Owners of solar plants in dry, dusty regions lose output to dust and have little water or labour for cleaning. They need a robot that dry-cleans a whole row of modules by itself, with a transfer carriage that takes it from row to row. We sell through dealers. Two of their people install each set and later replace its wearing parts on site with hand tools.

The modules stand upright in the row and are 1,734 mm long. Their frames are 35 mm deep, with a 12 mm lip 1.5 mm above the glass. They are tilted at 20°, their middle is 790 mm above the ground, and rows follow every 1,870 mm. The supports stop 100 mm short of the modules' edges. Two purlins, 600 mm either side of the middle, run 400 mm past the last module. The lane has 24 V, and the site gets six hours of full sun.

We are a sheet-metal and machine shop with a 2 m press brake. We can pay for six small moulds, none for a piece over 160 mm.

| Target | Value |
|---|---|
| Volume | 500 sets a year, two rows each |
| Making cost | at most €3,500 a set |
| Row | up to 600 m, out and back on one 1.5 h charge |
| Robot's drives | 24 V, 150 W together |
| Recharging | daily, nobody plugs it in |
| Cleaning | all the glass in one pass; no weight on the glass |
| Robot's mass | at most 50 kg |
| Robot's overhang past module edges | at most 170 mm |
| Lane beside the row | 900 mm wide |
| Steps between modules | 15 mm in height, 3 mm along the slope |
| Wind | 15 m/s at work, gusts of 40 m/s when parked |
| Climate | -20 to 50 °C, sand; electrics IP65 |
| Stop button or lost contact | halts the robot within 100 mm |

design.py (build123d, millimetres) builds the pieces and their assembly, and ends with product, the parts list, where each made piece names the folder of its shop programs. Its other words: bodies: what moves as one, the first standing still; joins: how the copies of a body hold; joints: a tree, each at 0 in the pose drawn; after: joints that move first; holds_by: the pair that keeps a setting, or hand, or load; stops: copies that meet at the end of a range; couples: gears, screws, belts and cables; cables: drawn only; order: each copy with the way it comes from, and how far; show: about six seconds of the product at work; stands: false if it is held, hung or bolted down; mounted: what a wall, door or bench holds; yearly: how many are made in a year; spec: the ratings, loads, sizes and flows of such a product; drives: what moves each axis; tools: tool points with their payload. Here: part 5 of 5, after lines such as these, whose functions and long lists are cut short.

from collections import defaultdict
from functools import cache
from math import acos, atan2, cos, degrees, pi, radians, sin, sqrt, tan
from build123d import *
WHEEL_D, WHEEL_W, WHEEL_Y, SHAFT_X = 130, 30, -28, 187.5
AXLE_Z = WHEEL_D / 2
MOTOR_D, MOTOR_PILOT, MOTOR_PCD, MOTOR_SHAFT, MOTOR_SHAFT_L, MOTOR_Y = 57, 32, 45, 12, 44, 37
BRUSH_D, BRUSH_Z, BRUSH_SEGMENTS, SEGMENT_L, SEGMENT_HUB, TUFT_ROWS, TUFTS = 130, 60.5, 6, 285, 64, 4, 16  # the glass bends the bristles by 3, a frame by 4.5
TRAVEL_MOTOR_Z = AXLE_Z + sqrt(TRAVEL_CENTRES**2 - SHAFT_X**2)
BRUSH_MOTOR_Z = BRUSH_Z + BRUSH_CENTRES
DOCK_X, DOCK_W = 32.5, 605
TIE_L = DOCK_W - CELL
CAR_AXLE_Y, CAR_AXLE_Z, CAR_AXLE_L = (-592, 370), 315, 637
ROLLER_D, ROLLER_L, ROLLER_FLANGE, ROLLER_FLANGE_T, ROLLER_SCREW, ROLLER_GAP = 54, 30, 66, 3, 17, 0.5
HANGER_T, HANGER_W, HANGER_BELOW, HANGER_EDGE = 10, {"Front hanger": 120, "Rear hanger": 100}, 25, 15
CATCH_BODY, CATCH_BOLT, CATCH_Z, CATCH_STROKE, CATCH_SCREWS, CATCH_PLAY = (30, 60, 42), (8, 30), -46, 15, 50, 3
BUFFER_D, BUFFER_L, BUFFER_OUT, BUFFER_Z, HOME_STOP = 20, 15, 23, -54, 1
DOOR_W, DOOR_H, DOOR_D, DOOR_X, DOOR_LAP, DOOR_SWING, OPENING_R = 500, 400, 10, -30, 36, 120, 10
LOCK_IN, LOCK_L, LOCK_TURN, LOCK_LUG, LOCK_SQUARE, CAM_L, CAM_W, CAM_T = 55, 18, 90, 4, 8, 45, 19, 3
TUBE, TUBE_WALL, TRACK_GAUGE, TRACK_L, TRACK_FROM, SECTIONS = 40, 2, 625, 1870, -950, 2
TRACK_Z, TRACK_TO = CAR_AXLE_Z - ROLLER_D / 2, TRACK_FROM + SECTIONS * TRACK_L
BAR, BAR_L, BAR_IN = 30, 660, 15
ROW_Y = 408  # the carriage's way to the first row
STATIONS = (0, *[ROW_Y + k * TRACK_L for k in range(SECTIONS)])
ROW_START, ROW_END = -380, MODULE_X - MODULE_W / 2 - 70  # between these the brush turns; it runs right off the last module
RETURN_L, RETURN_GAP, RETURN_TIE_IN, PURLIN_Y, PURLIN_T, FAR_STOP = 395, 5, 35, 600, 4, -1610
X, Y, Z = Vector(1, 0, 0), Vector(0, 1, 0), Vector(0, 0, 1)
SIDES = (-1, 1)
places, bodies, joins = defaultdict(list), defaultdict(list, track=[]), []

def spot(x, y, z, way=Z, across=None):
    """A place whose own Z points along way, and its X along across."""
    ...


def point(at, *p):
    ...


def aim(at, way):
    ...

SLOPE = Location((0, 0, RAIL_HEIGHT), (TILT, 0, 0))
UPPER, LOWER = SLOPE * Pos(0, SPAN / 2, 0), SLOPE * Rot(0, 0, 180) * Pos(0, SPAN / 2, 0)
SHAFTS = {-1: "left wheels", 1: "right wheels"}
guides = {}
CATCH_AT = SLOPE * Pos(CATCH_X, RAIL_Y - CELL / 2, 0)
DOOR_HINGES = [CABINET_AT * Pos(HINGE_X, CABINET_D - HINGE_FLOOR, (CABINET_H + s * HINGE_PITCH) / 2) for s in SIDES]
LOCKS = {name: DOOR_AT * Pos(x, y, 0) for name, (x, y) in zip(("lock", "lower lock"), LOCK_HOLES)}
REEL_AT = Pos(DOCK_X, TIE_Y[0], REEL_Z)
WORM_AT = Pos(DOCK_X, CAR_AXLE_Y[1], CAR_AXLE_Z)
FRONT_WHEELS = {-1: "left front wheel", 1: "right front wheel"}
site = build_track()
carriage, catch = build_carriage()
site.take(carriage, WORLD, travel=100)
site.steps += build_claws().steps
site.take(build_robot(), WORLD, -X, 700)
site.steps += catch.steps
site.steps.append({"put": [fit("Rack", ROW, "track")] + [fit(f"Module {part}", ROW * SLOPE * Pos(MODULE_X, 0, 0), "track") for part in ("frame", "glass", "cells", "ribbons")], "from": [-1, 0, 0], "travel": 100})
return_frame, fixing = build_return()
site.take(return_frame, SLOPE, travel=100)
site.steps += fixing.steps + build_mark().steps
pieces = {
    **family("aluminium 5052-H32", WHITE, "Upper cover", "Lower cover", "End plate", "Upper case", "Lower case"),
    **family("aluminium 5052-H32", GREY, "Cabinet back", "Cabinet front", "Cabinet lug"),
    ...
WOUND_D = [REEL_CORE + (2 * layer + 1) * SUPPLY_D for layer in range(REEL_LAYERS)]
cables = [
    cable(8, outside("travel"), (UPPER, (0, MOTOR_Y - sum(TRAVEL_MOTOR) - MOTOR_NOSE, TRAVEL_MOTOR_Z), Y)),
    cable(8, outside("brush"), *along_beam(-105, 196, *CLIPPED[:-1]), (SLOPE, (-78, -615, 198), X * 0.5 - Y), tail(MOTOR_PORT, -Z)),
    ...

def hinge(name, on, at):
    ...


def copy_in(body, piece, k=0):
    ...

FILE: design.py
FRONT_STOP = TRACK_FROM + BAR_IN + BAR / 2 - CAR_AXLE_Y[0] + HANGER_W["Front hanger"] / 2
REAR_STOP = TRACK_TO - BAR_IN - BAR / 2 - CAR_AXLE_Y[1] - HANGER_W["Rear hanger"] / 2

product = {
    "name": "Solar panel cleaning robot on its transfer carriage",
    "yearly": 500,
    "pieces": pieces,
    "bodies": dict(bodies),
    "joins": joins + [["Module glass-1", "Module frame-1", "glue"]],
    "joints": [
        {"name": "carriage", "type": "slide", "on": "track", "moves": "carriage", "at": [DOCK_X, 0, CAR_AXLE_Z], "axis": [0, 1, 0], "range": [FRONT_STOP, REAR_STOP]},
        *[hinge(name, "carriage", spot(DOCK_X + s * (TIE_L + ROLLER_L) / 2, CAR_AXLE_Y[0], CAR_AXLE_Z, X)) for s, name in FRONT_WHEELS.items()],
        hinge("rear axle", "carriage", WORM_AT * spot(0, 0, 0, X)),
        {**hinge("door", "carriage", DOOR_HINGES[0]), "range": [0, DOOR_SWING], "after": dict.fromkeys(LOCKS, LOCK_TURN), "holds_by": ["Lock cam-1", "Cabinet front-1"]},
        *[{**hinge(lock, "door", at), "range": [0, LOCK_TURN], "holds_by": [f"Lock housing-{k}", f"Lock insert-{k}"]} for k, (lock, at) in enumerate(LOCKS.items(), 1)],
        hinge("reel", "carriage", REEL_AT * spot(0, 0, 0, X)),
        {"name": "catch", "type": "slide", "on": "carriage", "moves": "catch", "at": point(CATCH_AT, 0, 0, CATCH_Z), "axis": aim(SLOPE, -Y), "range": [0, CATCH_STROKE]},
        {"name": "travel", "type": "slide", "on": "carriage", "moves": "robot", "at": point(SLOPE, 0, 0, AXLE_Z), "axis": [1, 0, 0], "range": [FAR_STOP, HOME_STOP],
         "after": {"carriage": ROW_Y, "catch": CATCH_STROKE}},
        *[hinge(SHAFTS[s], "robot", SLOPE * spot(s * SHAFT_X, 0, AXLE_Z, Y)) for s in SIDES],
        hinge("travel motor", "robot", UPPER * spot(0, MOTOR_Y, TRAVEL_MOTOR_Z, Y)),
        hinge("brush", "robot", SLOPE * spot(0, 0, BRUSH_Z, Y)),
        hinge("brush motor", "robot", LOWER * spot(0, MOTOR_Y, BRUSH_MOTOR_Z, -Y)),
        *[hinge(name, "robot", at) for name, (at, _, _) in guides.items()],
    ],
    "stops": [
        {"joint": "carriage", "at": FRONT_STOP, "between": ["Front hanger-1", "Crossbar-1"]},
        {"joint": "carriage", "at": REAR_STOP, "between": ["Rear hanger-1", "Crossbar-2"]},
        {"joint": "travel", "at": HOME_STOP, "between": ["Hook-2", "Buffer-2"]},
        {"joint": "travel", "at": FAR_STOP, "between": ["Hook-1", "Buffer-4"]},
        {"joint": "door", "at": 0, "between": ["Cabinet door-1", "Cabinet front-1"]},
        {"joint": "door", "at": DOOR_SWING, "between": ["Hinge leaf-1", "Hinge foot-1"]},
        *[{"joint": lock, "at": at, "between": [f"Lock insert-{k}", f"Lock housing-{k}"]} for k, lock in enumerate(LOCKS, 1) for at in (0, LOCK_TURN)],
    ],
    "couples": [
        *[{"follows": name, "drive": "carriage", "between": [f"Front wheel-{k}", f"Track tube-{k}"], "friction": True} for k, name in enumerate(FRONT_WHEELS.values(), 1)],
        {"follows": "rear axle", "drive": "carriage", "ratio": -degrees(2 / ROLLER_D), "between": ["Pinion-1", "Gear rack-1"]},
        {"follows": "reel", "drive": "carriage", "ratio": -degrees(2 / WOUND_D[-1]), "cable": True},
        {"follows": SHAFTS[-1], "drive": "travel", "between": [copy_in(SHAFTS[-1], "Tyre"), "Running rail-2"], "friction": True},
        {"follows": "travel motor", "drive": SHAFTS[-1], "between": ["Travel pulley-1", "Pulley-1"], "belt": "Travel belt-1"},
        {"follows": SHAFTS[1], "drive": "travel motor", "between": ["Pulley-2", "Travel pulley-1"], "belt": "Travel belt-2"},
        {"follows": "brush motor", "drive": "brush", "between": ["Brush pulley-1", "Pulley-3"], "belt": "Brush belt-1"},
        *[{"follows": name, "drive": "travel", "between": [tread, "Running rail-2"], "friction": True} for name, (_, tread, end) in guides.items() if end > 0],
    ],
    "drives": [
        # 15 N m less the belts' loss, at 33 rpm on 130 mm wheels
        {"joint": "travel", "by": ["Travel motor-1", "Travel motor output-1"], "rated": 215, "peak": 320, "speed": 227, "brake": True},
        {"joint": "brush", "by": ["Brush motor-1", "Brush motor output-1"], "rated": 1.6, "peak": 3.2, "speed": 1800},
        {"joint": "carriage", "by": ["Carriage motor-1", "Carriage motor output-1"], "rated": 220, "peak": 400, "speed": 85},  # through pinion and rack the worm holds 900 N; a gust of 40 m/s gives 570
        {"joint": "catch", "by": ["Catch-1", "Catch bolt-1"], "rated": 8, "peak": 12, "speed": 100},
    ],
    "tools": [{"on": "Brush core-1", "at": point(SLOPE, 0, 0, 0), "payload_kg": 0}],
    "cables": cables,
    "order": site.steps,
    "show": [
        {"move": {"carriage": ROW_Y}, "seconds": 0.5},
        {"move": {"travel": HOME_STOP}, "seconds": 0.1},
        {"move": {"catch": CATCH_STROKE}, "seconds": 0.2},
        {"move": {"travel": ROW_START}, "seconds": 0.4, "steady": True},
        {"move": {"travel": ROW_END, "brush": 2880}, "seconds": 1.3, "steady": True},
        {"move": {"travel": ROW_START, "brush": 0}, "seconds": 1.3, "steady": True},
        {"move": {"travel": 0}, "seconds": 0.4, "steady": True},
        {"move": {"catch": 0}, "seconds": 0.2},
        {"move": {"carriage": STATIONS[-1]}, "seconds": 1.2},
        {"move": {"carriage": 0}, "seconds": 1.2},
    ],
    "stands": False,
    "mounted": [name for name in bodies["track"] if name.startswith(("Foot", "Rack"))],  # anchored to the site's footing
    "spec": {"grams": 123000, "volts": 24, "watts": 150, "ip": 65, "run_hours": 1.5},
}
